We rent warehouse trucks by the month, and customers now ask for an autonomous pallet stacker forklift that can start work in their building as it stands.
Hired trucks get knocked about, change sites often and are driven by people who are new to them.

1. Lift 1,500 kg at a load centre of 600 mm to a fork height of 3,000 mm. Pallets may sit up to 50 mm off centre.
2. Take pallets of 1,200 x 1,000 mm, open underneath, along their 1,200 mm length. The entry is 100 mm high, with 710 mm between the outer blocks.
3. Travel loaded at 1 m/s or more on long runs, and climb 3 % ramps. A full loaded lift may take 40 s.
4. With forks down, pass a 2,500 mm door. Stay within 1,200 mm wide and 2,600 mm long, for goods lifts, and within 1,500 kg empty, for our tail lifts.
5. Find its way with no wires, magnets or reflectors added to the site. A person on foot must also be able to drive it.
6. Run on 24 V for an 8-hour shift of mixed work. It must charge unattended at our 100 A docks, and by hand from our 80 A plug-in chargers.
7. Work indoors on dry, dusty concrete.
8. Meet ISO 3691-1 and ISO 3691-4.
9. Our depots have hand tools and a hoist. They must be able to change wheels, damaged outer panels and the battery without taking down the lifting gear.
10. We expect to buy 200 a year, at a middle price: neither the cheapest truck nor a showpiece.
11. The maker should be an established industrial-truck builder with its own fabrication, machining, finishing and assembly, and regular suppliers of castings, forgings, plastics, gears, hydraulics and electronics.

# The design

**What the pallet and the doorway decide**

The payload weighs 14.7 kN, or 7.4 kN a fork. At 50 mm off centre it adds 0.74 kN m of roll.

1. **Support legs lie under the forks.** A counterbalanced truck would carry the load about 750 mm ahead of its axle, with its own weight about 500 mm behind. It needs 1500 x 750 / 500 = 2,250 kg before any margin, so the mass limit rules it out. Legs outside the pallet make 1,000 + 2 x 114 = 1,228 mm, which is too wide. Legs inside the forks work because the pallets are open underneath.

2. **The mast has two stages.** At full lift the upper carriage roller stands 3,430 mm high, so a single-stage mast could not pass the door. Two stages close to 2,005 mm. The cylinders' 1,470 mm stroke is doubled by chains, and the limit switch acts 15 mm before its end: 90 + 2 x (1,470 - 15) = 3,000 mm. A stroke of 1,455 mm would stop the forks 30 mm short.

3. **The navigation lidar stands on a gantry.** On the body's top, 1 m up, people and pallets would hide the walls. The gantry puts its top at 2,254 mm. Its posts also carry the control cabinet, and the harness runs inside one of them.

**Lifting 1,500 kg**

4. **Two 40 mm cylinders stand behind the rails.** With carriage and inner mast they need 2 x (1,500 + 139) x 9.81 + 157 x 9.81 = 33.7 kN, or 134 bar on 2,513 mm². The relief valve opens at 160 bar. A single central cylinder would push 251 mm from each inner rail; these push 56 mm away, so the crown bends less.

5. **Rails are hot-rolled I sections in S450**, 114 x 68 mm with a 12 mm web. The carriage rollers are 340 mm apart, so each bears 14.7 x 705 / 340 / 2 = 15.2 kN, and about 16 kN with the carriage's weight. A pallet 50 mm off centre raises that to about 20 kN on one side. The sealed 78 mm rollers are rated 60 kN static. Bronze pads take side load.

6. **Forks are folded from 6 mm S355**, 180 mm wide and 680 mm across the pair. Two 20 mm heels run from each fork through the carriage beam. With the pallet 50 mm off centre, one root carries 5.3 kN m on 37,900 mm³, or 140 MPa.

7. **The mast stands on two trunnions and is tied to the body 846 mm up.** The load pulls the tie with 14.7 x 750 / 716 = 15.4 kN, shared by four M10 screws.

**Standing steady inside a 90 mm fork**

8. **Legs are 55 mm S355 plate, 114 mm wide.** They fill the fork's depth, with 2 mm above and 7 mm beside the heels. With the pallet off centre, one rocker bears about 10 kN, which gives 10 x 903 / 57.5 = 157 MPa where the mast saddle begins. Saddle and shoe continue to the mid bulkhead and stiffen the root.

9. **The drive wheel is fixed in height, with a stiff sprung caster on each side.** Soft casters would let a raised load lean. These have 5 mm of travel at 500 N/mm. Four 1.5 mm shims above each follow the drive tyre's wear.

**One wheel that drives, brakes and steers**

10. **Traction.** Taking 2 % rolling drag and a 3 % ramp, 2,740 kg needs 1.34 kN, or 155 N m at the 230 mm wheel. Motor and 24:1 gearbox give 135 N m continuously and 400 N m at peak, so it climbs a loaded ramp on overload. The 16 N m brake holds 384 N m at the wheel.

11. **Steering.** Turning the wheel on the spot takes about 0.6 x 7.5 kN x 19 mm = 86 N m. The geared servo gives 200 N m through a 112:20 ring gear and pinion. A four-point slewing ring carries the unit.

12. **The motor turns with the wheel, so its cables hang in a free 540 mm loop.** Stops act at 95 degrees, which over that length is 176 degrees a metre; the cable allows 180, so the loop must never be clamped shorter than 528 mm.

**Power, cables and people**

13. **A 200 Ah lithium iron phosphate battery stands across the body**, only 140 mm deep, which keeps the truck short. Travel slows to a creep while the pump runs, holding the continuous draw to 193 A. Dock contacts and a hand-plugged socket charge it.

14. **Sensor cables to the carriage run over the chain sheaves.** Sprung sleeves keep them taut as the chains stretch. Hoses pass under the battery.

15. **One safety scanner looks out behind the drive end**, backed by a contact bumper. The flanks and the fork end are unscanned, so forks-first travel, steering beyond 15 degrees, or forks above 270 mm limit speed to 0.3 m/s. That could still crush someone, so safety-rated detection must cover the fork end and flanks; how it sees past a carried pallet has to be worked out. A clear polycarbonate guard keeps hands out of the mast.

**Making 200 a year**

- Chassis, mast, carriage and gantry: laser- or flame-cut plate and sawn sections, welded, then painted or powder-coated. Shapes change without tooling.
- Pins, hubs, pistons and glands: turned. Steering gears: turned and hobbed.
- Covers: vacuum-formed 3 mm ABS, drafted to leave the tool, each screwed on separately.
- Tiller head: two glass-filled nylon shells from aluminium moulds.
- Fork tips: investment-cast, for a shape that tapers round a sensor.
- Bought: rails, rollers, chains, wheels, casters, drive and steering units, slewing ring, power unit, battery, sensors and controls.

**Assembly and service**

1. Weld and paint the frames. Fit rockers, load wheels and casters.
2. Fit the power unit, then lower in the drive unit on its deck plate.
3. Build the mast with cylinders, carriage and chains. Set it on its trunnions and bolt the tie.
4. Fit the electrics, cable loop and tiller swivel.
5. Bolt on the wired gantry.
6. Fit battery, covers, tiller and bumper, then calibrate.

To change load wheels, the rocker comes out of its leg first; each axle then slides out once two spring pins are punched through. The battery lifts straight up and leaves sideways between mast and post. The drive unit is slower: the tiller swivel and cable clamps come off first.

**Check against the brief**

- Load: 1,500 kg to be proof-tested. The welds at the fork and leg roots, at 140 and 157 MPa, still need a fatigue calculation for years of hire.
- Lift height: met, 3,000 mm where the limit switch acts.
- Pallet 50 mm off centre: to be tested. We estimate 17 mm of sideways movement at full height, and tipping at a side slope of 5 to 7 %. Lift on level floors only. On slopes a tilt sensor on the mid bulkhead bars lifting, and travel with forks above 270 mm; holding reset then only lets them down. A tilt test has to set its angle and the casters' stiffness.
- Pallet entry: met, 680 mm across and 90 mm high. The tips reach 100 mm beyond the pallet, and narrower 800 mm pallets don't fit.
- Speed: met drive end first, at 1.2 m/s; missed forks first, at 0.3 m/s, so long runs must go drive end first until people detection covers the fork end.
- Ramps: to be tested. How long the motor can hold 155 N m has to be worked out first, and we must ask how long your ramps are. Clearance is small: 27 mm under the legs, 24 mm under the bumper, and 20 mm under the carriage's ends with forks down.
- Lift time: met, 1,455 / 46 = 32 s.
- Size: met, 2,254 mm high and 1,080 mm wide; 2,291 mm long with the tiller upright, about 2,520 mm with it lowered.
- Mass: specified at 1,100 kg; the heavy rails and fork roots may bring it near 1,240 kg. Both pass; to be weighed.
- Navigation on an unaltered site: to be tested. The raised mast crosses part of the lidar's view.
- Driving on foot: met, by the tiller.
- Eight hours: to be tested. It allows 25 A on average; controls take 8 A, travel 80 A at the motor's rated load, and each full lift about 1.1 Ah. Controls leave 136 Ah, or 1.7 hours of travel at that draw with no lifts, so we need your count of lifts and runs to settle battery size and dock charging.
- Charging: current ratings met, by a 100 A dock plate and an 80 A socket; their fit with your docks and plugs is to be tested.
- Dust: to be tested; the mast rollers, casters and slewing ring are sealed.
- ISO 3691-1: to be tested.
- ISO 3691-4: missed, as it asks for people to be detected in the direction of travel, and forks first they are not; the rest is to be tested.
- Depot repairs: met for wheels, plastic covers and battery; missed for the steel side walls and apron, which are welded into the chassis. Both need screwed-on outer skins, clear of the scanner's view, the dock plate and the gantry posts, with a gap to be worked out that keeps knocks off the welded steel.
- Middle price: not costed; parts and labour have to be priced for 200 a year.
- Maker: met on processes, with cutting, welding, machining, painting and assembly in house and most of the rest from the kinds of supplier you name; mast rails, chains, bearings and battery need others.

**Blind forks and a load that can tip**

The model below still lacks the people detection and outer skins. Both hold up its release, and so does the tilt test, without which the tilt sensor has no angle to act at. Detection and tilt test are for people's safety.

design.py (build123d, millimetres) builds the pieces and their assembly, and ends with product, the parts list, where each made piece names the folder of its shop programs. Its other words: bodies: what moves as one, the first standing still; joins: how the copies of a body hold; joints: a tree, each at 0 in the pose drawn; stops: copies that meet at the end of a range; couples: gears, screws, belts and cables; rolls: how it runs on the floor; springs: their two ends; cables: drawn only; order: each copy with the way it comes from, and how far; show: about six seconds of the product at work; along: threaded on before the wire is fixed; carries: the load of its use; yearly: how many are made in a year; spec: the ratings, loads, sizes and flows of such a product; drives: what moves each axis; tools: tool points with their payload; unit: two parts of one bought reducer or screw. Part 1 of 7:

FILE: design.py
"""Autonomous pallet stacker, 1500 kg to 3000 mm: a fork-over tiller truck with a lidar gantry.

x = 0 is the face of the carriage and +x the drive end. Plates of a weldment are sketched from that
datum; turned and bought pieces stand on their own axis.
"""
import functools
import math

from build123d import *


HEIGHT = 2254
LIFT = 1470  # stroke of the cylinders; the chains double it, and the limit switch acts 15 before its end, with the forks at 3000
CLEARANCE = 30
PAYLOAD_KG = 1500
LOAD_CENTRE = 600

# ---------------------------------------------------------------- forks and carriage
FORK_Y, FORK_W, FORK_TOP, FORK_T, FORK_R = 250, 180, 90, 6, 8
FORK_SEAM, NOSE_END, FORK_TIP = -1018, -1243, -1300
FORK_SLIT_X, SLIT_W, NOSE_SLOT = -995, 6, (-1045, 44)
NOSE_W, NOSE_LOW, NOSE_RISE_X = 124, 52, -1105
WINDOW_L, WINDOW_W = 246, 104
# legs and forks are each welded in a jig, to 1 on their pitch; the heels pass the legs with 7 a side, and the stiffeners pass the cheeks with 9
STIFFENER_T, STIFFENER_LEAD_IN, HEEL_T, HEEL_END, HEEL_BACK, HEEL_TOP, ROOT_GAP = 8, 6, 20, -420, 70, 170, 1.5
BAR_Z1 = FORK_TOP - FORK_T - FORK_R
TIP_GAP, TONGUE_L, TIP_SENSOR_Z = 2, 45, 69
TIP_SCREWS = [(NOSE_END + 22, s * 26) for s in (1, -1)]
BEAM_T, BEAM_Z0, BEAM_Z1, CARRIAGE_W, CARRIAGE_TOP = 45, 20, 215, 350, 548
HOOP_T, HOOP_R, BACK_T, BEAM_CHAMFER = 10, 30, 8, (6, 45)
CARRIAGE_ROLLERS = (180, 520)
ROLLER_PLATE_T, ROLLER_PLATE_R = 20, 32
ANCHOR_BAR_T, ANCHOR_BAR_X = 20, 135
CAMERA_Z, HUB_Z = 300, 470
PALLET_SENSOR, PALLET_SENSOR_L = (150, 106), 56  # level with the cross board of a pallet, whether it stands or is carried
CAMERA_SCREWS = [(s * 58, CAMERA_Z) for s in (1, -1)]
HUB_SOCKETS = range(-44, 45, 22)
HUB_SCREWS = [(s * 66, HUB_Z) for s in (1, -1)]
TENSIONER_X, SLEEVE_D, SLEEVE_BORE, TENSIONER_RANGE = 70, 24, 18.5, (-15, 30)
TENSION_SPRING = (2.2, 34, 7, 115, 70)  # wire, outside, active coils, free and fitted length: 50 N

# ---------------------------------------------------------------- legs and load wheels
LEG_W, LEG_NOSE_W, LEG_ROOT_W, LEG_T, LEG_TOP, LEG_END, LEG_FLARE = 114, 104, 170, 55, 82, -690, (90, 140)  # as deep as the fork can hide
ROCKER_X, ROCKER_Z, ROCKER_T, ROCKER_SWING, ROCKER_TAIL = -815, 52, 10, 4, 20
LOAD_WHEEL_D, LOAD_WHEEL_W, TANDEM = 80, 80, 138
CHEEK_T, CHEEK_R, CHEEK_LAP = 15, 24, 100
AXLE_D, SHIM_T, ROCKER_PIN_D, ROCKER_BUSH_D, ROCKER_BUSH_L = 20, 1, 25, 28, 10
AXLE_PIN, SPACER_D = (5, 36), 28  # a spring pin through each end of an axle, and a tube between the bearings' inner rings
ROCKER_KEEPER, ROCKER_GROOVE = (6, 12), (21, 7)  # a set screw in each cheek enters a groove of the pin
B6204, B3205, B6005 = (20, 47, 14), (25, 52, 20.6), (25, 47, 12)  # bore, outside, width
PRESS, BEARING_FIT, PLAY = 0.03, 0.01, 0.06  # on the diameter of a pressed pin, a bearing seat and a running shaft
CENTRE_HOLE = 3.5
PIN_SHIM = 2  # under each circlip; picked on assembly, to suit the width of the welded cheeks

# ---------------------------------------------------------------- body
BODY_W, WALL = 440, 8  # half the width
INSIDE = BODY_W - WALL
FRONT_X, MID_X, APRON_X, CREASE_X, REAR_X, REAR_W = 262, 560, 790, 844, 955, 350
BAY_X = MID_X + WALL
WALL_TOP, WALL_FRONT_TOP, WALL_KNEE_X, APRON_TOP, APRON_REAR_TOP, APRON_R = 950, 912, 440, 274, 256, 10
BODY_PLAN = [(APRON_X, BODY_W), (CREASE_X, BODY_W), (REAR_X, REAR_W)]
VENTS = [((350, 762), (460, 777)), ((385, 722), (460, 736))]
BATTERY_FLOOR_Z, BATTERY_X, BATTERY = 200, 356, (140, 500, 470)  # it lifts straight up, and goes out sideways between mast and post
BATTERY_SCREWS = [(BATTERY_X + a * 40, b * 270) for a in (1, -1) for b in (1, -1)]
DUCT_Y, DUCT_D, PORT_Z, HOSE_DUCT_Z, POWER_DUCT_Z, POST_DUCT_D = 340, 80, 170, 457, 840, 40
SIGNAL_DUCT_Z, SIGNAL_DUCT_D, RISER_D, BUMPER_LEAD_Y, LEAD_DUCT_D = 850, 110, 60, -290, 14
TRUNK_Z = SIGNAL_DUCT_Z + 22
SIGNAL_DUCT, SAFETY_DUCT, HEIGHT_DUCT, MAST_DUCT = (-122, SIGNAL_DUCT_Z), (38, TRUNK_Z), (86, 790), (0, 150)
FLOOR_DUCTS = [(412, -DUCT_Y), (500, 0)]  # for the hoses, and for the leads of the mast, which pass under the battery
SHELF_Z, SHELF_T, BEARER_Y, BEARER_T = 182, 12, 205, 20
BUMPER_X, BUMPER_Z0, BUMPER_Z1, BUMPER_T, BUMPER_RAIL_T = 253, 24, 81, 36, 4
BUMPER_Z = 55
BUMPER_SIDE_SCREWS = [(x, BUMPER_Z) for x in (310, 520, 730)]
BUMPER_REAR_SCREWS = [(y, BUMPER_Z) for y in (-250, 0, 250)]
SCANNER_Y, SCANNER_Z, SCANNER_W, SCANNER_WINDOW = -115, 95, 70, (150, 186)  # behind the apron, and beside the sweep of the gearbox
SCANNER_X = REAR_X - WALL - SCANNER_W / 2
SCAN_SLOT = (-300, 190, 16)  # its ends, and its height, which keeps a hand out
SCANNER_SCREWS = [(SCANNER_Y + s * 50, SCANNER_Z + z) for s in (1, -1) for z in (12, 40)]
CHARGE_Y, CHARGE_Z, CHARGE_STUD, RISER_X = 265, 120, 11, 880
CHARGE_STUDS = [(CHARGE_Y + s * CHARGE_STUD, CHARGE_Z) for s in (1, -1)]
CHARGE_SCREWS = [(CHARGE_Y + s * 55, CHARGE_Z) for s in (1, -1)]

# ---------------------------------------------------------------- mast
FLANGE_T, FLANGE_W, WEB_T, CHANNEL, ROOT_R = 18, 68, 12, 78.4, 3  # hot-rolled mast I section, for rollers of 78
ROLLER, ROLLER_TREAD, STUB_COLLAR = (40, 78, 28), 24, 1  # bore, outside and width of the inner ring
ROLLER_REACH, SIDE_PLAY = 30, 0.5  # from a roller's plate to the face of its thrust pad, and from there to the web
RAIL_PITCH = WEB_T + ROLLER_REACH + SIDE_PLAY
OUTER_X, OUTER_Y, INNER_X = 88, 294, 60  # front face and middle of the web
INNER_Y = OUTER_Y - RAIL_PITCH
OUTER_Z, INNER_Z, MAST_TOP = 85, 88, 2005
RAIL_DEPTH = CHANNEL + 2 * FLANGE_T
OUTER_BACK, INNER_BACK = OUTER_X + RAIL_DEPTH, INNER_X + RAIL_DEPTH
OUTER_TRACK, INNER_TRACK = OUTER_X + RAIL_DEPTH / 2, INNER_X + RAIL_DEPTH / 2
OUTER_IN, OUTER_OUT, INNER_IN = OUTER_Y - FLANGE_W / 2, OUTER_Y + FLANGE_W / 2, INNER_Y - FLANGE_W / 2
# at full lift with the rated load each roller bears 16 kN: 800 MPa on a track of S450, whose shakedown limit is 1000
TOP_ROLLER_Z, FOOT_ROLLER_Z, ROLLER_ROOM = 1963, 123, 42
THRUST_PAD, THRUST_SHIM, THRUST_SCREW = (25, 10), 1, (12, 70)  # the shims behind the stubs' pads are picked on assembly
PAD_T, WELD_BEVEL, KEEPER = 25, 5, (10, 25)
RAIL_STRIP, RAIL_STRIP_Z = (14, 6), (575, 1570)
HEAD_Z, HEAD_T, HEAD_R, HEAD_FLOOR_T = 1695, 8, 18, 20
FINGER_GAP, CLAMP_T, CLAMP_W = 25, 8, 76  # between the rising ties and the head floor (ISO 13854); the cylinders' clamps
GUARD_X, GUARD_T, GUARD_W, GUARD_Z = 230, 4, 600, (950, 1683)
GUARD_POST_D, GUARD_SPIGOT, GUARD_HOLES = 20, (10, GUARD_T + 0.3), {1000: 13, 1600: 11}  # by height: it hangs on the upper pair
GUARD_SCREWS = [(s * 280, z) for s in (1, -1) for z in GUARD_HOLES]
HEAD_PLAN, HEAD_LEAN = [(107, OUTER_OUT + HEAD_T), (316, OUTER_OUT + HEAD_T), (352, 240)], 4
LIFTING_EYE = ((240, 1959, 23), (238, 1922, 17))
FOOT_T, FOOT_WELD = 50, 10  # the mast foot stands that far in from the rails' ends and edges, for a fillet above, below and beside it
TIE_Z, TIE_T = 846, 20  # the middle of the tie
TIE_DECK_Y, TIE_DECK_T = (292, 412), 12  # its inner edge at each bulkhead
TIE_LUG_Y, TIE_LUG, TIE_NUT = 350, (100, 80), (10, 17, 8)
TIE_SCREWS = [(a * TIE_LUG_Y, TIE_Z + b * 24) for a in (1, -1) for b in (1, -1)]
INNER_TIES, INNER_TIE_H, INNER_TIE_T = (200, 1100), 100, 10
FLAG, SENSING_GAP = (8, 40, 20), 5
HEIGHT_SWITCH, SWITCH_BRACKET_X, SWITCH_BRACKET = (65, 288), 196, (8, 40)  # it sees the inner mast's lower tie until the forks are 270 high
CROWN_Z, CROWN_T = 1980, 25
TRUNNION_X, TRUNNION_Z, TRUNNION_D, TRUNNION_SPIGOT = 150, 130, 52, 40
SADDLE_X, SADDLE_Y, SADDLE_T, CAP_X1, CAP_TOP, TRUNNION_PLAY = 88, 332, 25, 218, 176, 0.6
SADDLE_BORE = (TRUNNION_X, TRUNNION_Z + TRUNNION_PLAY / 2)
CAP_SCREWS = [(TRUNNION_X + s * 46, SADDLE_Y + SADDLE_T / 2) for s in (1, -1)]
SHOE_W, SHOE_H, LEG_TAPER_X = 25, 50, 300  # shoe and saddle run on to the mid bulkhead, as a girder that stiffens the leg's root
TRUNNION_SHIM_D = 65  # the packs are picked on assembly, to centre the forks over the legs
CYLINDER_X, CYLINDER_Y, BARREL_D, BORE_D, ROD_D = 202, 195, 50, 40, 32
BASE_H, PISTON_H, COLLAR_H, COLLAR_D, COLLAR_SOCKET = 65, 45, 56, 60, 42
GLAND_THREAD, GLAND_HEAD, GLAND_NUT_HEAD = 48, (45, 40), 10
STOP_TUBE, GLAND_SEAT, FOOT_SPIGOT, FOOT_KEEPER = 60, (40.5, 22), 20, (8, 20)
BASE_Z = OUTER_Z + FOOT_WELD + FOOT_T
BARREL_Z = BASE_Z + BASE_H
COLLAR_Z = BARREL_Z + PISTON_H + LIFT + STOP_TUBE
ROD_Z = BARREL_Z + PISTON_H
PORT_THREAD, PORT_SEAT, PORT_FACE = 14, 24, 22  # ISO 9974 port M14 x 1.5, on a spot face
SHEAVE_X, SHEAVE_Y, SHEAVE_Z, CHAIN_R, CHAIN_D = 170, 130, 1895, 65, 15
SHEAVE_W, SHEAVE_D, SHEAVE_CHEEK_T, CHAIN_GROOVE, SIGNAL_OFFSET = 48, 144, 12, 24, 21
SHEAVE_MID, SHEAVE_GAP = SHEAVE_Y - 5, SHEAVE_W + 2 * SHIM_T + 1
ANCHOR_D = 16
DRAW_WIRE_X, DRAW_WIRE_H = 120, 46
DRAW_WIRE_SCREWS = [(190, s * 28) for s in (1, -1)]
LIMIT_SCREWS = [(x, 0) for x in (268, 296)]

# ---------------------------------------------------------------- drive and steering
STEER_X, STEER_RANGE = 745, 90
DRIVE_WHEEL_D, DRIVE_WHEEL_W, WHEEL_PCD = 230, 75, 90
AXLE_Z = DRIVE_WHEEL_D / 2
GEARBOX_TOP, GEAR_W, GEAR_LAND, SLEW_H = 290, 22, 3, 28
SLEW_BORE, SLEW_RACE, SLEW_D, SLEW_PCD_IN, SLEW_PCD_OUT = 160, 206, 266, 184, 244
GEAR_BORE, SPIGOT, REGISTER = 140, 6, 3  # gearbox, ring gear, slewing ring, motor and drive plate are each piloted in the next
SLEW_Z = GEARBOX_TOP + GEAR_W + GEAR_LAND
SLEW_TOP = SLEW_Z + SLEW_H
DRIVE_PLATE_Z, DRIVE_PLATE_T = SLEW_TOP - REGISTER, 20
DECK_Z, DECK_W = DRIVE_PLATE_Z + DRIVE_PLATE_T, BEARER_Y + BEARER_T + 10  # the plate's top, and half its width
DRIVE_PLATE_SCREWS = [(x, BEARER_Y + BEARER_T / 2) for x in (610, 740, 870)]
MOTOR_D, MOTOR_FLANGE_T, MOTOR_TOP, MOTOR_SHAFT, BRAKE_H, ENCODER_H, ENCODER_FLANGE = 150, 24, 550, 20, 50, 28, 78
MODULE, RING_TEETH, PINION_TEETH, BACKLASH, STEER_RATIO = 2.5, 112, 20, 0.15, 50
CENTRES, PINION_ANGLE = MODULE * (RING_TEETH + PINION_TEETH) / 2, 135
PINION_XY = (STEER_X + CENTRES * math.cos(math.radians(PINION_ANGLE)), CENTRES * math.sin(math.radians(PINION_ANGLE)))
PINION_BORE, PINION_HUB, KEY_W, KEY_L = 22, (38, 16), 6, 36
GEARHEAD_NOSE, GEARHEAD_FLANGE, GEARHEAD_D, GEARHEAD_H, SERVO_H, RING_ENCODER_D = 50, 84, 80, 95, 135, 58
LEVER_T, LEVER_W, STOP_R, STOP_D, OVERTRAVEL = 8, 20, 146, 12, 5
STOP_ANGLE = STEER_RANGE + OVERTRAVEL + math.degrees(math.asin((LEVER_W + STOP_D) / 2 / STOP_R))
LOOP_ANGLE, LOOP_R, LOOP_Z, LOOP_END_X = 255, 55, 715, 820  # the clamps of the motor's cable loop: one turns over the brake, one stands on the plate's far edge
CABLE_CLAMP, CABLE_CLAMP_PITCH, BUNDLE_D = (30, 59, 42), 40, 25  # DIN 3015-1 size 4: along the cables, across and high; its screws; the bore of its liner
CABLE_BRACKET_T, CABLE_BRACKET_BACK = 5, 82
CASTER_X, CASTER_Y, CASTER_D, CASTER_W, CASTER_TRAIL = 745, 333, 115, 55, 35
# stiff, short-stroke casters: each bears 1.25 kN on a level floor and meets its stop at 2.75 kN, after 0.5 degrees of roll; the drive wheel keeps 7 kN of the laden truck
CASTER_PLATE, CASTER_PLATE_T, CASTER_TRAVEL = (175, 140), 12, (-2, 3)
CASTER_SHIMS, CASTER_SHIM_T = 4, 1.5  # one comes out of each pack for every 1.5 that the drive tyre wears
CASTER_SPRING, CASTER_SPRING_Y, CASTER_SEAT_Z = (7, 36, 4, 70.5, 68), 54, 70  # wire, outside, active coils, free and fitted length
CASTER_HOLES = [(a * 70, b * 52.5) for a in (1, -1) for b in (1, -1)]

# ---------------------------------------------------------------- power unit and controllers
PUMP_X, PUMP_Y, PUMP_Z, PUMP_HOLES, PUMP_BRACKET_T = 705, -260, HOSE_DUCT_Z, 82, 10
PANEL_Y, PANEL_W, PANEL_Z0, PANEL_Z1, PANEL_T = 333, 180, 205, 790, 8
PANEL_FACE = BAY_X + PANEL_T
PANEL_SCREWS = [(PANEL_Y + s * 76, z) for s in (1, -1) for z in (PANEL_Z0 + 14, PANEL_Z1 - 14)]
# middle (y, z), size (across, high, deep) and the pitch of the two fixing screws
BUSBAR = ((PANEL_Y, 477), (172, 28, 25), 156)
TRACTION = ((PANEL_Y, 382), (172, 120, 55), 156)
STEERING = ((PANEL_Y, 272), (150, 90, 42), 132)
CONTACTOR = ((PANEL_Y + 35, 728), (84, 70, 60), 70)
FUSE = ((PANEL_Y - 50, 728), (60, 80, 30), 46)
SECOND_CONTACTOR = ((PANEL_Y + 35, 640), *CONTACTOR[1:])
PUMP_FUSE = ((PANEL_Y - 50, 640), *FUSE[1:])
CHARGE_CONTACTOR = ((PANEL_Y + 35, 552), *CONTACTOR[1:])
BRANCH_FUSES = ((PANEL_Y - 48, 552), (76, 80, 30), 62)
CONTROL_Y = -350  # the control supply sits on the bulkhead, above the power unit's way out
CONVERTER = ((CONTROL_Y, 895), (130, 50, 36), 114)
CONTROL_FUSES = ((CONTROL_Y, 848), (130, 28, 30), 116)
PRECHARGE = ((CONTROL_Y, 802), (84, 48, 26), 70)
LEVEL_SENSOR = ((158, 840), (60, 40, 30), 46)  # the truck's tilt sensor, straight above a socket of the safety terminal box
HEAVY, LIGHT = (8, 20, 28), (5, 12, 20)  # thread, height and pitch of the terminal studs; each has room for two lugs, washers and nut
PLUG = ((190, POWER_DUCT_Z), (80, 80, 26), 64)
PLUG_SCREWS = [(PLUG[0][0], PLUG[0][1] + s * PLUG[2] / 2) for s in (1, -1)]
JUNCTION, SOCKET_PITCH, SOCKET_H = ((-122, 700), (236, 70, 40), 218), 24, 10
SAFETY_BOX = ((122, 700), *JUNCTION[1:])
BATTERY_POSTS = [(40, 40), (40, 76)]
INLET, INLET_SIZE, INLET_DEEP = (385, 640), (44, 70), 50  # the manual charging socket, in the front bulkhead beside the mast
INLET_SCREWS = [(INLET[0] + a * 20, INLET[1] + b * 48) for a in (1, -1) for b in (1, -1)]

# ---------------------------------------------------------------- covers
COVER_T, SEAM_X, TOP_Z, HUMP_W, HUMP_R, DRAFT, LEAST_DRAFT = 3, 570, 1000, 262, 28, 3, 1.2
FORMED = 0.1  # room on the seats of formed covers, which their screws take up
HOOD_Z0, HOOD_Z1, HOOD_X, HOOD_BEND_Z, HOOD_R, HOOD_DRAFT = 258, 962, 941, 340, 12, 2
HOOD_BACK_R, HOOD_CORNER_R, HOOD_CORNER_IN = 1800, 5400, 11
HOOD_TOWER = [((1, 0.175, 0.333), (760, 425, 771))]  # facets: the way they face, and a point on them
HOOD_SHELF = [((0.42, 0, 1), (875, 0, 785)), ((0.42, 0.33, 1), (760, 425, 773)), ((1.4, 1.78, 1), (818, 422, 695))]
HOOD_OPENING, HOOD_OPENING_Z, HOOD_OPENING_R = 257, 786, 24
HOOD_HEM = [(852, APRON_TOP + 2), (936, HOOD_Z0)]  # its lower edge follows the apron's top, so that it slides straight off
HOOD_SCREW_Y, HOOD_SCREW_Z, STAY_SCREW_Z, STAY_T = BEARER_Y + BEARER_T / 2, 300, 700, 12
STAY_X, STAY_KNEE_Z, STAY_HEEL_Z = 707, 810, 730
NOSE_Z0, NOSE_APEX, NOSE_R, NOSE_UNDERCUT, NOSE_SLOPE, NOSE_TURN_X, NOSE_PLAN_R = 792, 979, 93, 24, 1, 800, 260
DISH_R, DISH_RIM, DISH_DEEP, DISH_BLEND = 108, 14, 3, 40  # round the tiller's base; it runs out to the rear, or it would lock the cover on its tool
PLUG_XZ, PLUG_D, PLUG_HOLE, NOSE_SCREW_X, BLIND_SCREW_XZ = (855, 904), 50, 40, 756, (858, 856)
LID_Z0, COVER_SEAT_Z, LID_FRONT_Z, LID_R, LID_KNEE_X = 905, 924, 950, 450, 420
LID_SCREWS = [(s * 150, LID_Z0 + 11) for s in (1, -1)]
GRIP_ENDS, GRIP_R, GRIP_RIM_R = ((362, 288, 1001), (440, 288, 1016)), 52, 8
LID_CREASE_Y, LID_CREASE_R, LID_CREASE_DEEP = 200, 30, 3
SHOULDER_RISE, SHOULDER_R = (16, 30), 10  # over the side wall, and beside the lid
SHOULDER_SCREWS = [(s * y, LID_SCREWS[0][1] - 2) for s in (1, -1) for y in (346, 370)]
TRAY_FLOOR_Z, TRAY_LUG_T, TRAY_POCKET = 938, 8, ((631, 340), (74, 92))
TRAY_SCREWS = [(TRAY_POCKET[0][0] + s * 18, TRAY_POCKET[0][1]) for s in (-1, 1)]
DISCONNECT_XY, KEY_XY, GAUGE, GAUGE_R, GAUGE_LEAD_XY = (632, 120), (622, 205), ((598, -165), (34, 70)), 5, (598, -140)

# ---------------------------------------------------------------- tiller
TILLER_SHELF_Z, TILLER_SHELF_T, TILLER_SHELF_X, GUSSET_Y = 946, 12, 810, 170
SWIVEL_D, SWIVEL_Z0, SWIVEL_Z1, SWIVEL_FLANGE, SENSOR_PCD = 72, 904, 974, 120, 60
SPINDLE_TOP, SPINDLE_BORE, SPINDLE_PCD, SWIVEL_RANGE = 1003, 16, 52, 90
SWIVEL_STOP_R, SWIVEL_STOP_Z, STOP_L = 48, 986, 32
DRAG_RING, DRAG_GAP = (56, 4), 3.4  # a greased O-ring, squeezed under the spindle's head, gives the swivel a drag of about 1.5 N m
SWIVEL_STOP_ANGLE = SWIVEL_RANGE + math.degrees(math.asin(STOP_D / SWIVEL_STOP_R))
HINGE_X, HINGE_Z, HINGE_R, HINGE_W, HINGE_CHEEK_T, TILLER_BASE_T = 710, 1067, 49, 69, 12, 8
HINGE_UNIT, HUB_FLAT = (72, 12), 14.5  # damper and angle sensor, which sit on the ends of the hub
TILLER_BASE_X = (674, 813)
ARM_DEEP, ARM_WIDE, ARM_WALL, ARM_BELOW, ARM_ABOVE, ARM_LEAN, TILLER_RANGE = 55, 40, 3, 35, 222, 3, 78
HUB_D, PIVOT_D, PIVOT_BUSH_D, TILLER_STOP_D, STOP_BEVEL, SPRING_PIN_UP = 32, 16, 20, 16, 4, 45
TILLER_STOP = ((ARM_DEEP + TILLER_STOP_D) / 2, -(ARM_DEEP + TILLER_STOP_D) / 2 * math.tan(math.radians(TILLER_RANGE / 2)))
ARM_SCREWS = [(0, 164), (0, 206)]
SPRING_WIRE, SPRING_MEAN, SPRING_W, SPRING_PIN_L = 4, 42, 22.5, 80
# the head leans back on the arm; its sizes are taken from the plane in which its shells part, and from the arm's end
HANDLE_LEAN, HANDLE_TOP, HANDLE_W, HANDLE_NECK_W, HANDLE_WAIST_Z, HANDLE_WALL, HANDLE_R = 17, 188, 46, 25, 75, 3, 11
HANDLE_FACES = {1: [(35, 0), (73, 182)], -1: [(32, 0), (54, 70), (72, 186)]}  # depth and height along the rear (1) and the front shell (-1)
HANDLE_LOOP, HANDLE_GRIP_D = [(14, 24), (105, 52, 70), (154, 108, 45), (154, 168, 28), (20, 166)], 28
STEM_T, STEM_W, STEM_TOP, STEM_SCREWS, LOOP_SCREW = 12, 33.5, 134, {1: (62, 120), -1: (42, 100)}, (154, 133)
THROTTLE_AT, THROTTLE_NECK, LIFT_SWITCH, LIFT_SWITCH_SIZE = (-20, 245), (24, 40), (0, 110), (14, 38)

# ---------------------------------------------------------------- gantry and cabinet
POST_X, POST, POST_WALL, POST_Z0, POST_Z1, POST_CAP_T = 481, 90, 4, 589, 2112, 3
FOOT_PLATE, FOOT_Z, FOOT_PLATE_T = (145, 150), 659, 8
FOOT_SHIM = 2  # picked on assembly, to suit the widths of the two weldments
FOOT_PAD, FOOT_PAD_T = (145, 122), 12  # tapped, inside the wall
POST_IN = BODY_W + FOOT_SHIM + FOOT_PLATE_T
POST_Y = POST_IN + POST / 2
FOOT_SCREWS = [(POST_X + a * 58, FOOT_Z + b * 46) for a in (1, -1) for b in (1, -1)]
POST_WINDOWS, POST_WINDOW = (985, 1812), (50, 80, 8)
BAR_DEEP, BAR_WALL, BAR_H, LOW_BAR_H, BARS_Z, LOW_BAR_Z = 80, 4, 40, 60, (1960, 2088), 1648
BAR_BACK, BAR_TOP = POST_X + BAR_DEEP / 2, BARS_Z[1] + BAR_H / 2
UPRIGHT_Y, UPRIGHT = 200, (60, 40, 6)
CABINET_X0, CABINET_X1, CABINET_W, CABINET_Z0, CABINET_Z1, SHEET = BAR_BACK + UPRIGHT[0], 926, 380, 1601, 1993, 2
CABINET_FRONT_R, CABINET_REAR_R, DOOR_X = 33, 20, 863
CABINET_SCREWS = [(s * UPRIGHT_Y, z) for s in (1, -1) for z in (1645, 1955)]
DOOR_SCREWS, DOOR_STRIP_T = [(852, 1622), (852, 1967)], 5
GRILLE, GRILLE_SLOTS, GRILLE_PITCH, GRILLE_L, GRILLE_HOLES = (749, 1922), 8, 11.5, 80, 93
SIDE_STOP, LAMP_XY, ANTENNA_XY, ROOF_POCKET = (754, 1739), (784, -320), (641, -325), ((694, -195), (124, 110))
BUTTON_Y, BUTTON_Z, REAR_STOP_Z, CABINET_KEY_Z, BUTTON_D = -280, (1897, 1756), 1824, 1675, 22  # IEC 60947-5-1 panel holes
LAMP_D, LAMP_BASE_H, LAMP_TIER = 70, 47, 52
SCREEN, SCREEN_SIZE = (30, 1810), (250, 170)
SCREEN_SCREWS = [(SCREEN[0] + a * 135, SCREEN[1] + b * 75) for a in (1, -1) for b in (1, -1)]
TRUNKS, TRUNKS_Z = [(0, 7.5), (-5.6, -3), (5.6, -3)], [POST_WINDOWS[1] + k * 24 for k in (-1, 0, 1)]  # how the three lie in their bundle, and where they leave the post
GLANDS = [*[(300, POST_WINDOWS[1] + k * 40) for k in (-1, 0, 1)], (100, 1950), (140, 1950)]
STANDOFF_H, BACKPLATE_T, BACKPLATE = 12, 3, (250, 1665, 1925)
BACKPLATE_X = CABINET_X0 + STANDOFF_H
BACKPLATE_FACE = BACKPLATE_X + BACKPLATE_T
BACKPLATE_SCREWS = [(s * 235, z) for s in (1, -1) for z in (1680, 1910)]
COMPUTER, COMPUTER_PORTS, COMPUTER_PORT_Z = ((-110, 1850), (200, 125, 60), 184), (-60, -30, 0, 30, 60), -45
DIN_Z, DIN_L = 1722, 420  # EN 60715 rail, 35 x 7.5
DIN_SCREWS = [(s * 198, DIN_Z) for s in (1, -1)]
DIN_UNITS = {"safety": (-130, 90, 96, 110), "switch": (-50, 60, 96, 80), "wifi": (10, 45, 96, 90), "terminals": (110, 120, 60, 48)}  # y, wide, high, deep
BOARD, BOARD_R, BOARD_AT, BOARD_T, BOARD_STANDOFF = (120, 80), 3, (125, 1850), 1.6, 10
BOARD_PLUGS = {"supply": (-38, -33), "bus": (30, -33), "lamps": (-25, 33), "sounder": (28, 33)}
BOARD_HOLES = [(a * (BOARD[0] / 2 - 5), b * (BOARD[1] / 2 - 5)) for a in (1, -1) for b in (1, -1)]
LIDAR_X, LIDAR_PLATE_T, PLINTH_X, PLINTH, PLINTH_KNEE, PLINTH_TOP = 492, 8, 496, (182, 220), 2163, 2212
LIDAR_Z = BAR_TOP + LIDAR_PLATE_T
LIDAR_SCREWS = [(LIDAR_X + a * 30, b * 60) for a in (1, -1) for b in (1, -1)]
PLINTH_SCREWS = [(PLINTH_X + a * 55, b * 76) for a in (1, -1) for b in (1, -1)]
PLINTH_OPENING = ((PLINTH_X + 4, 0), (144, 134), 10)
PLINTH_CAP_SCREWS = [(LIDAR_X + a * 45, b * 45) for a in (1, -1) for b in (1, -1)]
LIDAR_DUCTS = [(560, 30), (560, 54)]  # for its data and its supply
TILT_BRACKET_T, TILT_ANGLE, TILT_Z, TILT_REACH = 3, 6, 2078, 58
TILT_SCREWS = [(s * 22, 2096) for s in (1, -1)]

PITCH = {3: 0.5, 4: 0.7, 5: 0.8, 6: 1, 8: 1.25, 10: 1.5, 12: 1.75, 16: 2, 20: 1.5}  # coarse, but for the cable glands' M20
FREE = {3: 3.4, 4: 4.5, 5: 5.5, 6: 6.6, 8: 9, 10: 11, 12: 13.5, 16: 17.5}  # ISO 273 clearance holes
SIDES = (1, -1)
WAYS = {"+x": (1, 0, 0), "-x": (-1, 0, 0), "+y": (0, 1, 0), "-y": (0, -1, 0), "+z": (0, 0, 1), "-z": (0, 0, -1)}
CUT = Mode.SUBTRACT


# ================================================================ sketches and features
def plan(z):
    """Sketch plane (x, y); extrudes upward."""
    return Plane.XY.offset(z)


def side(y):
    """Sketch plane (x, z); extrudes toward -y."""
    return Plane.XZ.offset(-y)


def across(x):
    """Sketch plane (y, z); extrudes toward +x."""
    return Plane.YZ.offset(x)


def profile(plane, points):
    """A closed outline; a third number rounds that corner."""
    with BuildSketch(plane) as sketch:
        Polygon(*[p[:2] for p in points], align=None)
        for p in points:
            if len(p) > 2 and p[2]:
                fillet(sketch.vertices().sort_by_distance((p[0], p[1], 0))[0], p[2])
    return sketch.sketch


def box(u0, u1, v0, v1, r=0):
    return [(u0, v0, r), (u1, v0, r), (u1, v1, r), (u0, v1, r)]


def around(centre, size, r=0):
    return box(centre[0] - size[0] / 2, centre[0] + size[0] / 2, centre[1] - size[1] / 2, centre[1] + size[1] / 2, r)


def mirrored(half, k=1):
    """An outline from its half, mirrored in coordinate k."""
    return list(half) + [tuple(-v if i == k else v for i, v in enumerate(p)) for p in reversed(half)]


def inset(points, by):
    """The line that runs parallel to an open one, to its right."""
    ways = [(Vector(*b[:2]) - Vector(*a[:2])).normalized() for a, b in zip(points, points[1:])]
    normals = [Vector(w.Y, -w.X) for w in ways]
    pairs = zip([normals[0], *normals], [*normals, normals[-1]])
    moved = [Vector(*p[:2]) + (m + n) * (by / (1 + m.dot(n))) for p, (m, n) in zip(points, pairs)]
    return [(p.X, p.Y) for p in moved]


def bends(points, r):
    return [points[0][:2], *[(*p[:2], r) for p in points[1:-1]], points[-1][:2]]


def strip(points, t, r):
    """The section of a sheet whose outside follows the points clockwise, bent to the inside radius r."""
    return bends(points, r + t) + bends(inset(points, t), r)[::-1]


def polar(r, angles, centre=(0, 0)):
    return [(centre[0] + r * math.cos(math.radians(a)), centre[1] + r * math.sin(math.radians(a))) for a in angles]


def circle_of(pcd, count, start=0, centre=(0, 0)):
    return polar(pcd / 2, [start + k * 360 / count for k in range(count)], centre)


def spots(way, level, points):
    """Places on the face at that level, each with its z pointing out of the face."""
    k = "xyz".index(way[1])
    x_dir = (0, 1, 0) if k == 0 else (1, 0, 0)
    return [Location(Plane((*p[:k], level, *p[k:2]), x_dir, WAYS[way])) for p in points]


def both_walls(level, points):
    return spots("+y", level, points) + spots("-y", -level, points)


def sunk(places, by):
    return [p * Pos(0, 0, -by) for p in places]


def flipped(places):
    return [p * Rot(180, 0, 0) for p in places]


def block(x0, x1, y0, y1, z0, z1, mode=Mode.ADD):
    with Locations(((x0 + x1) / 2, (y0 + y1) / 2, (z0 + z1) / 2)):
        Box(abs(x1 - x0), abs(y1 - y0), abs(z1 - z0), mode=mode)


def boss(places, d, height):
    with Locations(*places):
        Cylinder(d / 2, height, align=(Align.CENTER, Align.CENTER, Align.MIN))


def drill(places, d, depth):
    with Locations(*places):
        Cylinder(d / 2, depth, align=(Align.CENTER, Align.CENTER, Align.MAX), mode=CUT)


def tap(places, d, depth, pitch=None):
    """A blind thread, with three pitches of core hole under it."""
    pitch = pitch or PITCH[d]
    drill(places, d, depth)
    drill(places, round(d - pitch, 1), depth + 3 * pitch)


def countersink(places, d, depth):
    """For an ISO 10642 head, which lies flush."""
    drill(places, FREE[d], depth)
    with Locations(*places):
        Cone(d / 2, 1.12 * d, 0.62 * d, align=(Align.CENTER, Align.CENTER, Align.MAX), mode=CUT)


def slots(plane, ends, width):
    with BuildSketch(plane) as sketch:
        for a, b in ends:
            SlotCenterPoint(((a[0] + b[0]) / 2, (a[1] + b[1]) / 2), b, width)
    return sketch.sketch


def section(points):
    """Half the section of a round piece, as (diameter, z), to be revolved about z."""
    return profile(Plane.XZ, [(p[0] / 2, *p[1:]) for p in points])


def hexagon(z, across_flats):
    with BuildSketch(plan(z)) as sketch:
        RegularPolygon(across_flats / 2, 6, major_radius=False)
    return sketch.sketch


def teeth(count):
    """Involute spur teeth of 20 degrees, one of them on +x."""
    pitch_r, angle = MODULE * count / 2, math.radians(20)
    base, tip, root = pitch_r * math.cos(angle), pitch_r + MODULE, pitch_r - 1.25 * MODULE

    def half(r):
        a = math.acos(min(base / r, 1))
        return math.degrees((math.pi * MODULE / 2 - BACKLASH) / (2 * pitch_r) + math.tan(angle) - angle - math.tan(a) + a)

    start = max(base, root + 0.3 * MODULE)
    radii = [start + (tip - start) * k / 4 for k in range(5)]
    foot = half(start) + math.degrees(0.2 * MODULE / root)
    with BuildLine() as tooth:
        for s in SIDES:
            flank = [polar(r, [s * half(r)])[0] for r in radii]
            Spline(*flank)
            Line(polar(root, [s * foot])[0], flank[0])
        ThreePointArc(*polar(tip, [-half(tip), 0, half(tip)]))
        ThreePointArc(*polar(root, [foot, 180 / count, 360 / count - foot]))
    return Face(Wire([e.rotate(Axis.Z, k * 360 / count) for k in range(count) for e in tooth.edges()]))


def faceted(bounds, facets, under, r):
    """What lies that far behind all the facets (the way each faces, and a point on it), with round creases; the block's own faces stay as open rims."""
    with BuildPart() as body:
        block(*bounds)
        for way, point in facets:
            split(bisect_by=Plane(point, z_dir=way).offset(-under), keep=Keep.BOTTOM)
        fillet([e for e in body.edges() if all(abs(tuple(e @ 0.5)[k // 2] - limit) > 1e-3 for k, limit in enumerate(bounds))], r - under)
    return body.part


def either_hand(facets):
    return [((nx, s * ny, nz), (x, s * y, z)) for (nx, ny, nz), (x, y, z) in facets for s in SIDES]


def shelled(body, wall=COVER_T):
    add(body(0))
    add(body(wall), mode=CUT)


def tan(degrees):
    return math.tan(math.radians(degrees))


# ================================================================ chassis
def make_side_wall():
    with BuildPart() as part:
        with BuildSketch(side(BODY_W)):
            with BuildLine():
                Polyline((APRON_X, APRON_TOP), (APRON_X, CLEARANCE), (240, CLEARANCE), (240, 100), (252, 611), (216, 674))
                ThreePointArc((216, 674), (227, 780), (252, 885))
                Polyline((252, 885), (FRONT_X, 900), (FRONT_X, WALL_FRONT_TOP), (WALL_KNEE_X, WALL_TOP), (604, WALL_TOP))
                ThreePointArc((604, WALL_TOP), (618, 945), (625, 931))
                ThreePointArc((625, 931), (646, 640), (656, 353))
                ThreePointArc((656, 353), (669, 316), (704, 294))
                Line((704, 294), (APRON_X, APRON_TOP))
            make_face()
        extrude(amount=WALL)
        extrude(slots(side(BODY_W), VENTS, 10), WALL, mode=CUT)
        drill(spots("+y", BODY_W, FOOT_SCREWS), FREE[10], WALL)
        drill(spots("+y", BODY_W, [(POST_X, FOOT_Z)]), POST_DUCT_D, WALL)
        drill(spots("+y", BODY_W, BUMPER_SIDE_SCREWS), 6, WALL)
    return part.part


def make_apron():
    """The scanner's window is wiped through the opening in its slot."""
    (near, far, high), (low, top) = SCAN_SLOT, SCANNER_WINDOW
    (y0, y1), (z0, z1) = [[middle + s * size / 2 for s in (-1, 1)] for middle, size in ((SCANNER_Y, SCANNER_W), ((low + top) / 2, high))]
    with BuildPart() as part:
        extrude(profile(plan(CLEARANCE), strip(mirrored(BODY_PLAN), WALL, APRON_R)), APRON_TOP - CLEARANCE)
        # the top edge falls along each corner facet to the lower rear wall
        facet = Vector(REAR_X - CREASE_X, REAR_W - BODY_W)
        for s in SIDES:
            face = Plane((CREASE_X, s * BODY_W, 0), (facet.X, s * facet.Y, 0), (s * facet.Y, -facet.X, 0))
            extrude(profile(face, [(12, APRON_TOP), (facet.length - 12, APRON_REAR_TOP), (facet.length + 20, APRON_REAR_TOP), (facet.length + 20, APRON_TOP)]), 20, both=True, mode=CUT)
        block(REAR_X - 20, REAR_X + 1, -REAR_W, REAR_W, APRON_REAR_TOP, APRON_TOP, CUT)
        for opening in (box(near, far, z0, z1, 6), box(y0, y1, low, top, 6)):
            extrude(profile(across(REAR_X - WALL), opening), WALL, mode=CUT)
        drill(spots("+x", REAR_X, BUMPER_REAR_SCREWS + CHARGE_SCREWS), 6, WALL)
        drill(spots("+x", REAR_X, SCANNER_SCREWS), FREE[5], WALL)
        drill(spots("+x", REAR_X, [(CHARGE_Y, CHARGE_Z)]), 44, WALL)
        drill(spots("+x", REAR_X, [(BUMPER_LEAD_Y, BUMPER_Z)]), LEAD_DUCT_D, WALL)
    return part.part


def unit_screws(unit):
    (y, z), _, pitch = unit
    return [(y + s * pitch / 2, z) for s in SIDES]


CONTROL_SCREWS = [p for unit in (CONVERTER, CONTROL_FUSES, PRECHARGE, LEVEL_SENSOR) for p in unit_screws(unit)]


def make_front_bulkhead():
    leg0, leg1 = FORK_Y - LEG_ROOT_W / 2, FORK_Y + LEG_ROOT_W / 2 + SHOE_W
    face = FRONT_X + WALL
    with BuildPart() as part:
        extrude(profile(across(FRONT_X), mirrored([(leg0, CLEARANCE), (leg0, LEG_TOP), (SADDLE_Y, LEG_TOP), (SADDLE_Y, TRUNNION_Z), (SADDLE_Y + SADDLE_T, TRUNNION_Z),
                                                   (SADDLE_Y + SADDLE_T, LEG_TOP), (leg1, LEG_TOP), (leg1, CLEARANCE), (INSIDE, CLEARANCE), (INSIDE, LID_Z0 - 1),
                                                   (INSIDE - 48, LID_Z0 - 1, 4), (INSIDE - 52, COVER_SEAT_Z, 6), (HUMP_W + 18, COVER_SEAT_Z, 6), (HUMP_W + 14, LID_Z0 - 1, 4),
                                                   (HUMP_W - 40, LID_Z0 - 1, 4), (HUMP_W - 50, COVER_SEAT_Z, 6)], 0)), WALL)
        drill(spots("+x", face, [(s * CYLINDER_Y, PORT_Z) for s in SIDES]), POST_DUCT_D, WALL)
        drill(spots("+x", face, [MAST_DUCT]), DUCT_D, WALL)
        drill(spots("+x", face, TIE_SCREWS), FREE[10], WALL)
        drill(spots("+x", face, LID_SCREWS + SHOULDER_SCREWS), 6, WALL)
        extrude(profile(across(FRONT_X), around(INLET, [v + 1 for v in INLET_SIZE], 5)), WALL, mode=CUT)
        drill(spots("+x", face, INLET_SCREWS), 5, WALL)
    return part.part


def make_mid_bulkhead():
    with BuildPart() as part:
        extrude(profile(across(MID_X), mirrored([(INSIDE, CLEARANCE), (INSIDE, LID_Z0 - 1), (INSIDE - 8, LID_Z0 - 1), (INSIDE - 8, WALL_TOP + SHOULDER_RISE[0] - 5, 6),
                                                 (HUMP_W + 12, WALL_TOP + SHOULDER_RISE[1] - 6, 6), (HUMP_W + 12, LID_Z0 - 4, 4), (HUMP_W - 12, LID_Z0 - 4, 4),
                                                 (HUMP_W - 12, TOP_Z - 30), (LID_CREASE_Y - 25, TOP_Z - COVER_T)], 0)), WALL)
        drill(spots("+x", BAY_X, [(-DUCT_Y, HOSE_DUCT_Z), (DUCT_Y, POWER_DUCT_Z)]), DUCT_D, WALL)
        drill(spots("+x", BAY_X, [SIGNAL_DUCT]), SIGNAL_DUCT_D, WALL)
        drill(spots("+x", BAY_X, PANEL_SCREWS), 6, WALL)
        drill(spots("+x", BAY_X, [SAFETY_DUCT, HEIGHT_DUCT]), POST_DUCT_D, WALL)
        drill(spots("+x", BAY_X, PLUG_SCREWS), FREE[5], WALL)
        drill(spots("+x", BAY_X, unit_screws(JUNCTION) + unit_screws(SAFETY_BOX) + CONTROL_SCREWS), 5, WALL)
    return part.part


def make_battery_floor():
    top = BATTERY_FLOOR_Z + WALL
    with BuildPart() as part:
        extrude(profile(plan(BATTERY_FLOOR_Z), box(FRONT_X + WALL, MID_X, -INSIDE, INSIDE)), WALL)
        drill(spots("+z", top, FLOOR_DUCTS), DUCT_D, WALL)
        drill(spots("+z", top, BATTERY_SCREWS), 8, WALL)
    return part.part


def make_tie_deck():
    """It lies in line with the mast tie, between the two screws of a lug, and leads their pull into the side wall."""
    x0, (y0, y1) = FRONT_X + WALL, TIE_DECK_Y
    with BuildPart() as part:
        extrude(profile(plan(TIE_Z), [(x0, y0), (x0 + 40, y0, 100), (MID_X, y1), (MID_X, INSIDE), (x0, INSIDE)]), TIE_DECK_T / 2, both=True)
    return part.part

def make_foot_pad():
    with BuildPart() as part:
        extrude(profile(side(INSIDE), around((POST_X, FOOT_Z), FOOT_PAD, 12)), FOOT_PAD_T)
        drill(spots("+y", INSIDE, FOOT_SCREWS), 10, FOOT_PAD_T)
        drill(spots("+y", INSIDE, [(POST_X, FOOT_Z)]), POST_DUCT_D, FOOT_PAD_T)
    return part.part


def make_leg():
    """It flares under the mast, where it bends most, and only the rocker's cheeks are welded to it ahead of the flare."""
    nose, shank, root = LEG_NOSE_W / 2, LEG_W / 2, LEG_ROOT_W / 2
    with BuildPart() as part:
        extrude(profile(plan(LEG_TOP - LEG_T), mirrored([(LEG_END, nose), (LEG_END + CHEEK_LAP + 30, nose, 100), (HEEL_END, shank, 100), (LEG_FLARE[0], shank, 150), (LEG_FLARE[1], root, 30),
                                                         (LEG_TAPER_X, root), (MID_X, nose)])), LEG_T)
    return part.part


def make_leg_cheek():
    z0, z1 = ROCKER_Z - CHEEK_R, ROCKER_Z + CHEEK_R
    with BuildPart() as part:
        extrude(profile(side(CHEEK_T), [(ROCKER_X - CHEEK_R, z0, 20), (LEG_END - 30, z0), (LEG_END, CLEARANCE + 4), (LEG_END + CHEEK_LAP, CLEARANCE + 4, 8),
                                        (LEG_END + CHEEK_LAP, z1, 8), (ROCKER_X - CHEEK_R, z1, 20)]), CHEEK_T)
        drill(spots("+y", CHEEK_T, [(ROCKER_X, ROCKER_Z)]), ROCKER_PIN_D, CHEEK_T)
        drill(spots("-x", ROCKER_X - CHEEK_R, [(CHEEK_T / 2, ROCKER_Z)]), ROCKER_KEEPER[0], CHEEK_R)
    return part.part


def make_mast_shoe():
    with BuildPart() as part:
        block(SADDLE_X, MID_X, -SHOE_W / 2, SHOE_W / 2, LEG_TOP - SHOE_H, LEG_TOP)
    return part.part


def make_saddle():
    with BuildPart() as part:
        extrude(profile(side(SADDLE_Y + SADDLE_T), box(SADDLE_X, MID_X, LEG_TOP, TRUNNION_Z)), SADDLE_T)
        drill(spots("+y", SADDLE_Y + SADDLE_T, [SADDLE_BORE]), TRUNNION_D, SADDLE_T)
        tap(spots("+z", TRUNNION_Z, CAP_SCREWS), 10, 24)
    return part.part


def make_saddle_cap():
    with BuildPart() as part:
        extrude(profile(side(SADDLE_Y + SADDLE_T), [(SADDLE_X, TRUNNION_Z), (CAP_X1, TRUNNION_Z), (CAP_X1, CAP_TOP, 4), (TRUNNION_X + 32, CAP_TOP, 12), (TRUNNION_X, CAP_TOP + 10, 80),
                                                    (TRUNNION_X - 32, CAP_TOP, 12), (SADDLE_X, CAP_TOP, 4)]), SADDLE_T)
        drill(spots("+y", SADDLE_Y + SADDLE_T, [SADDLE_BORE]), TRUNNION_D, SADDLE_T)
        drill(spots("+z", CAP_TOP, CAP_SCREWS), FREE[10], CAP_TOP - TRUNNION_Z)
    return part.part


def make_caster_shelf():
    start, crease, corner, _ = inset([*BODY_PLAN, (REAR_X, 0)], WALL)
    with BuildPart() as part:
        extrude(profile(plan(SHELF_Z), [(BAY_X, BEARER_Y), (BAY_X, INSIDE), (*crease, 30), (*corner, 30), (REAR_X - WALL, BEARER_Y)]), SHELF_T)
        drill(spots("+z", SHELF_Z + SHELF_T, [(CASTER_X + x, CASTER_Y + y) for x, y in CASTER_HOLES]), 10, SHELF_T)
        drill(spots("+z", SHELF_Z + SHELF_T, [(RISER_X, CHARGE_Y)]), RISER_D, SHELF_T)
    return part.part


def make_caster_shim():
    with BuildPart() as part:
        extrude(profile(Plane.XY, around((0, 0), CASTER_PLATE, 12)), CASTER_SHIM_T)
        drill(spots("+z", CASTER_SHIM_T, CASTER_HOLES), FREE[10], CASTER_SHIM_T)
    return part.part


def make_drive_bearer():
    z0, seat = SHELF_Z + SHELF_T, HOOD_X - COVER_T - FORMED
    with BuildPart() as part:
        extrude(profile(side(BEARER_Y + BEARER_T), [(BAY_X, z0), (REAR_X - WALL, z0), (REAR_X - WALL, HOOD_Z0 - FORMED), (seat, HOOD_Z0 - FORMED), (seat, HOOD_BEND_Z - 5), (seat - 8, DRIVE_PLATE_Z),
                                                    (BAY_X, DRIVE_PLATE_Z)]), BEARER_T)
        extrude(slots(side(BEARER_Y + BEARER_T), [((665, 256), (845, 256))], 74), BEARER_T, mode=CUT)
        tap(spots("+z", DRIVE_PLATE_Z, DRIVE_PLATE_SCREWS), 10, 20)
        tap(spots("+x", seat, [(HOOD_SCREW_Y, HOOD_SCREW_Z)]), 6, 15)
    return part.part


PUMP_SCREWS = [(PUMP_X + s * PUMP_HOLES / 2, PUMP_Z) for s in SIDES]


def make_pump_bracket():
    with BuildPart() as part:
        extrude(profile(side(PUMP_Y + PUMP_BRACKET_T), [(BAY_X, PUMP_Z - 60), (PUMP_X + 65, PUMP_Z - 25, 10), (PUMP_X + 65, PUMP_Z + 25, 10), (BAY_X, PUMP_Z + 60)]), PUMP_BRACKET_T)
        drill(spots("+y", PUMP_Y + PUMP_BRACKET_T, PUMP_SCREWS), FREE[10], PUMP_BRACKET_T)
    return part.part


SWIVEL_SCREWS = circle_of(2 * SWIVEL_STOP_R, 4, 45)
DISCONNECT_SCREWS = [(DISCONNECT_XY[0], DISCONNECT_XY[1] + s * 26) for s in SIDES]


def make_tiller_shelf():
    top = TILLER_SHELF_Z + TILLER_SHELF_T
    edge = [(x, nose_flank(x)[0] - COVER_T / math.cos(math.radians(DRAFT))) for x in (BAY_X, NOSE_TURN_X - 20)]
    with BuildPart() as part:
        extrude(profile(plan(TILLER_SHELF_Z), mirrored([*edge, (TILLER_SHELF_X, 70, 20)])), TILLER_SHELF_T)
        drill(spots("+z", top, [(STEER_X, 0)]), SWIVEL_D + 0.5, TILLER_SHELF_T)
        drill(spots("+z", top, [DISCONNECT_XY, KEY_XY, GAUGE_LEAD_XY]), 30, TILLER_SHELF_T)
        drill([Pos(STEER_X, 0) * p for p in spots("+z", top, SWIVEL_SCREWS)], 8, TILLER_SHELF_T)
        drill(spots("+z", top, DISCONNECT_SCREWS), FREE[5], TILLER_SHELF_T)
        tap(sunk(NOSE_SCREWS, COVER_T), 5, 12)
    return part.part


def make_shelf_gusset():
    with BuildPart() as part:
        extrude(profile(side(WALL / 2), [(BAY_X, TILLER_SHELF_Z), (BAY_X, TILLER_SHELF_Z - 54), (STEER_X + 20, TILLER_SHELF_Z - 15, 8), (STEER_X + 20, TILLER_SHELF_Z)]), WALL)
    return part.part


STAY_SLOPE = math.degrees(math.asin((STAY_SCREW_Z - HOOD_BEND_Z) / HOOD_BACK_R))
STAY_SCREWS = [Pos(HOOD_X - HOOD_BACK_R, 0, HOOD_BEND_Z) * Rot(0, -STAY_SLOPE, 0) * p for p in spots("+x", HOOD_BACK_R, mirrored([(HOOD_SCREW_Y, 0)], 0))]
HOOD_SCREWS = spots("+x", HOOD_X, mirrored([(HOOD_SCREW_Y, HOOD_SCREW_Z)], 0)) + STAY_SCREWS


def make_cover_stay():
    """Holds the top of the rear cover."""
    seat, face = sunk(STAY_SCREWS[:1], COVER_T + FORMED), HOOD_SCREW_Y + STAY_T / 2
    high, low = [(seat[0] * Pos(0, s * 14, 0)).position for s in SIDES]
    with BuildPart() as part:
        extrude(profile(side(face), [(STAY_X, TILLER_SHELF_Z), (STEER_X + 35, TILLER_SHELF_Z), (STEER_X + 45, STAY_KNEE_Z, 40), (high.X, high.Z), (low.X, low.Z), (STAY_X, STAY_HEEL_Z, 30)]), STAY_T)
        tap(seat, 6, 15)
    return part.part


def make_tray_lug():
    x, y = TRAY_SCREWS[1]
    with BuildPart() as part:
        extrude(profile(plan(TRAY_FLOOR_Z - FORMED - TRAY_LUG_T), [(BAY_X, y - 25), (x + 15, y - 25, 10), (x + 15, y + 25, 10), (BAY_X, y + 25)]), TRAY_LUG_T)
        drill(spots("+z", TRAY_FLOOR_Z - FORMED, TRAY_SCREWS), 5, TRAY_LUG_T)
    return part.part


def bumper_band(z, inside, outside, x0=BUMPER_X):
    line = inset(mirrored([(x0, BODY_W), *BODY_PLAN[1:]]), -outside)
    return profile(plan(z), strip(line, outside - inside, APRON_R + WALL + inside))


BUMPER_RAIL_Z = (BUMPER_Z - 22, BUMPER_Z + 22)


def make_bumper_rail():
    with BuildPart() as part:
        extrude(bumper_band(BUMPER_RAIL_Z[0], 0, BUMPER_RAIL_T, BUMPER_X + 4), BUMPER_RAIL_Z[1] - BUMPER_RAIL_Z[0])
        drill(both_walls(BODY_W + BUMPER_RAIL_T, BUMPER_SIDE_SCREWS) + spots("+x", REAR_X + BUMPER_RAIL_T, BUMPER_REAR_SCREWS), 8.5, BUMPER_RAIL_T)
        drill(spots("+x", REAR_X + BUMPER_RAIL_T, [(BUMPER_LEAD_Y, BUMPER_Z)]), LEAD_DUCT_D + 10, BUMPER_RAIL_T)
    return part.part


# ================================================================ load wheels
AXLES = [(s * TANDEM / 2, LOAD_WHEEL_D / 2 - ROCKER_Z) for s in SIDES]
AXLE_PIN_Y = LOAD_WHEEL_W / 2 + SHIM_T + ROCKER_T / 2


def rocker_plate_blank():
    """Its tail meets the end of the leg, either way, after ROCKER_SWING."""
    swing, (front, low), half = math.radians(ROCKER_SWING), AXLES[1], AXLE_PIN[1] / 2
    tail = (LEG_END - ROCKER_X - ROCKER_TAIL * math.sin(swing)) / math.cos(swing)
    with BuildPart() as part:
        extrude(profile(side(ROCKER_T), [(front - 20, low - half, 16), (20 - front, low - half, 20), (tail, -ROCKER_TAIL), (tail, ROCKER_TAIL), (-10, ROCKER_TAIL + 4, 60),
                                         (front - 20, low + half, 16)]), ROCKER_T)
        drill(spots("+y", ROCKER_T, AXLES), AXLE_D, ROCKER_T)
        drill(spots("+y", ROCKER_T, [(0, 0)]), ROCKER_BUSH_D - PRESS, ROCKER_T)
    return part.part


def make_rocker_plate():
    with BuildPart() as part:
        add(rocker_plate_blank())
        drill(spots("-z", AXLES[0][1] - AXLE_PIN[1] / 2, [(x, ROCKER_T / 2) for x, _ in AXLES]), AXLE_PIN[0], 2 * AXLE_PIN[1])
    return part.part


def centred(half):
    """The section of a pin that is alike at both ends, but for a centre hole in the upper one."""
    end = half[0][1]
    return section([(0, end - CENTRE_HOLE), (2 * CENTRE_HOLE * tan(30), end), *mirrored(half), (0, -end)])


def wheel_axle_section():
    d, end = AXLE_D - PRESS, AXLE_PIN_Y + ROCKER_T / 2
    return centred([(d - 1.6, end), (d, end - 0.8)])


def make_wheel_axle():
    """With its two spring pins punched out, it slides out of plates and bearings by hand."""
    with BuildPart() as part:
        revolve(wheel_axle_section(), Axis.Z)
        drill(spots("+y", AXLE_D / 2, [(0, s * AXLE_PIN_Y) for s in SIDES]), AXLE_PIN[0], AXLE_D)
    return part.part


def make_wheel_spacer():
    """Its chamfers lead the axle in."""
    end, bore = LOAD_WHEEL_W / 2 - B6204[2], AXLE_D + 0.5
    with BuildPart() as part:
        revolve(section(mirrored([(bore, end - 1), (bore + 2, end), (SPACER_D, end)])), Axis.Z)
    return part.part


def grooved_pin(d, grip):
    """A pin with room for a shim and a DIN 471 groove outside each end of its grip."""
    groove, z = CIRCLIP_GROOVE[round(d)], grip / 2 + PIN_SHIM + 0.1
    return centred([(d - 1.6, z + 4), (d, z + 3.2), (d, z + 1.3), (groove, z + 1.3), (groove, z), (d, z)])


CIRCLIP_GROOVE = {25: 23.9}
ROCKER_GRIP = LEG_NOSE_W + 2 * CHEEK_T
SHEAVE_GRIP = SHEAVE_GAP + 2 * SHEAVE_CHEEK_T


def make_rocker_pin():
    """Flush with the cheeks, so that nothing stands out under the fork."""
    d, end, (groove, wide) = ROCKER_PIN_D - PLAY, ROCKER_GRIP / 2, ROCKER_GROOVE
    z0, z1 = [end - (CHEEK_T + s * wide) / 2 for s in SIDES]
    with BuildPart() as part:
        revolve(centred([(d - 1.6, end), (d, end - 0.8), (d, z1), (groove, z1), (groove, z0), (d, z0)]), Axis.Z)
    return part.part


# ================================================================ outer mast
RAIL_TOP = TOP_ROLLER_Z - ROLLER_ROOM
WEB_IN, WEB_OUT = OUTER_Y - WEB_T / 2, OUTER_Y + WEB_T / 2
BLOCK_T = OUTER_OUT - WEB_IN
KEEPER_AT, KEEPER_GROOVE = (INNER_TRACK, OUTER_OUT - BLOCK_T / 2), ROLLER[0] - 6
RAIL_SECTION = mirrored(mirrored([(CHANNEL / 2, WEB_T / 2, ROOT_R), (CHANNEL / 2, FLANGE_W / 2, 1), (RAIL_DEPTH / 2, FLANGE_W / 2, 2)][::-1], 0))


def make_rail(z0, z1):
    """A plain length of the rolled section."""
    with BuildPart() as part:
        extrude(profile(plan(z0), RAIL_SECTION), z1 - z0, dir=(0, 0, 1))
    return part.part


def make_rail_strip():
    """A rubbing strip on the edge of the rear flange."""
    with BuildPart() as part:
        block(OUTER_BACK - RAIL_STRIP[0], OUTER_BACK, OUTER_OUT, OUTER_OUT + RAIL_STRIP[1], *RAIL_STRIP_Z)
    return part.part
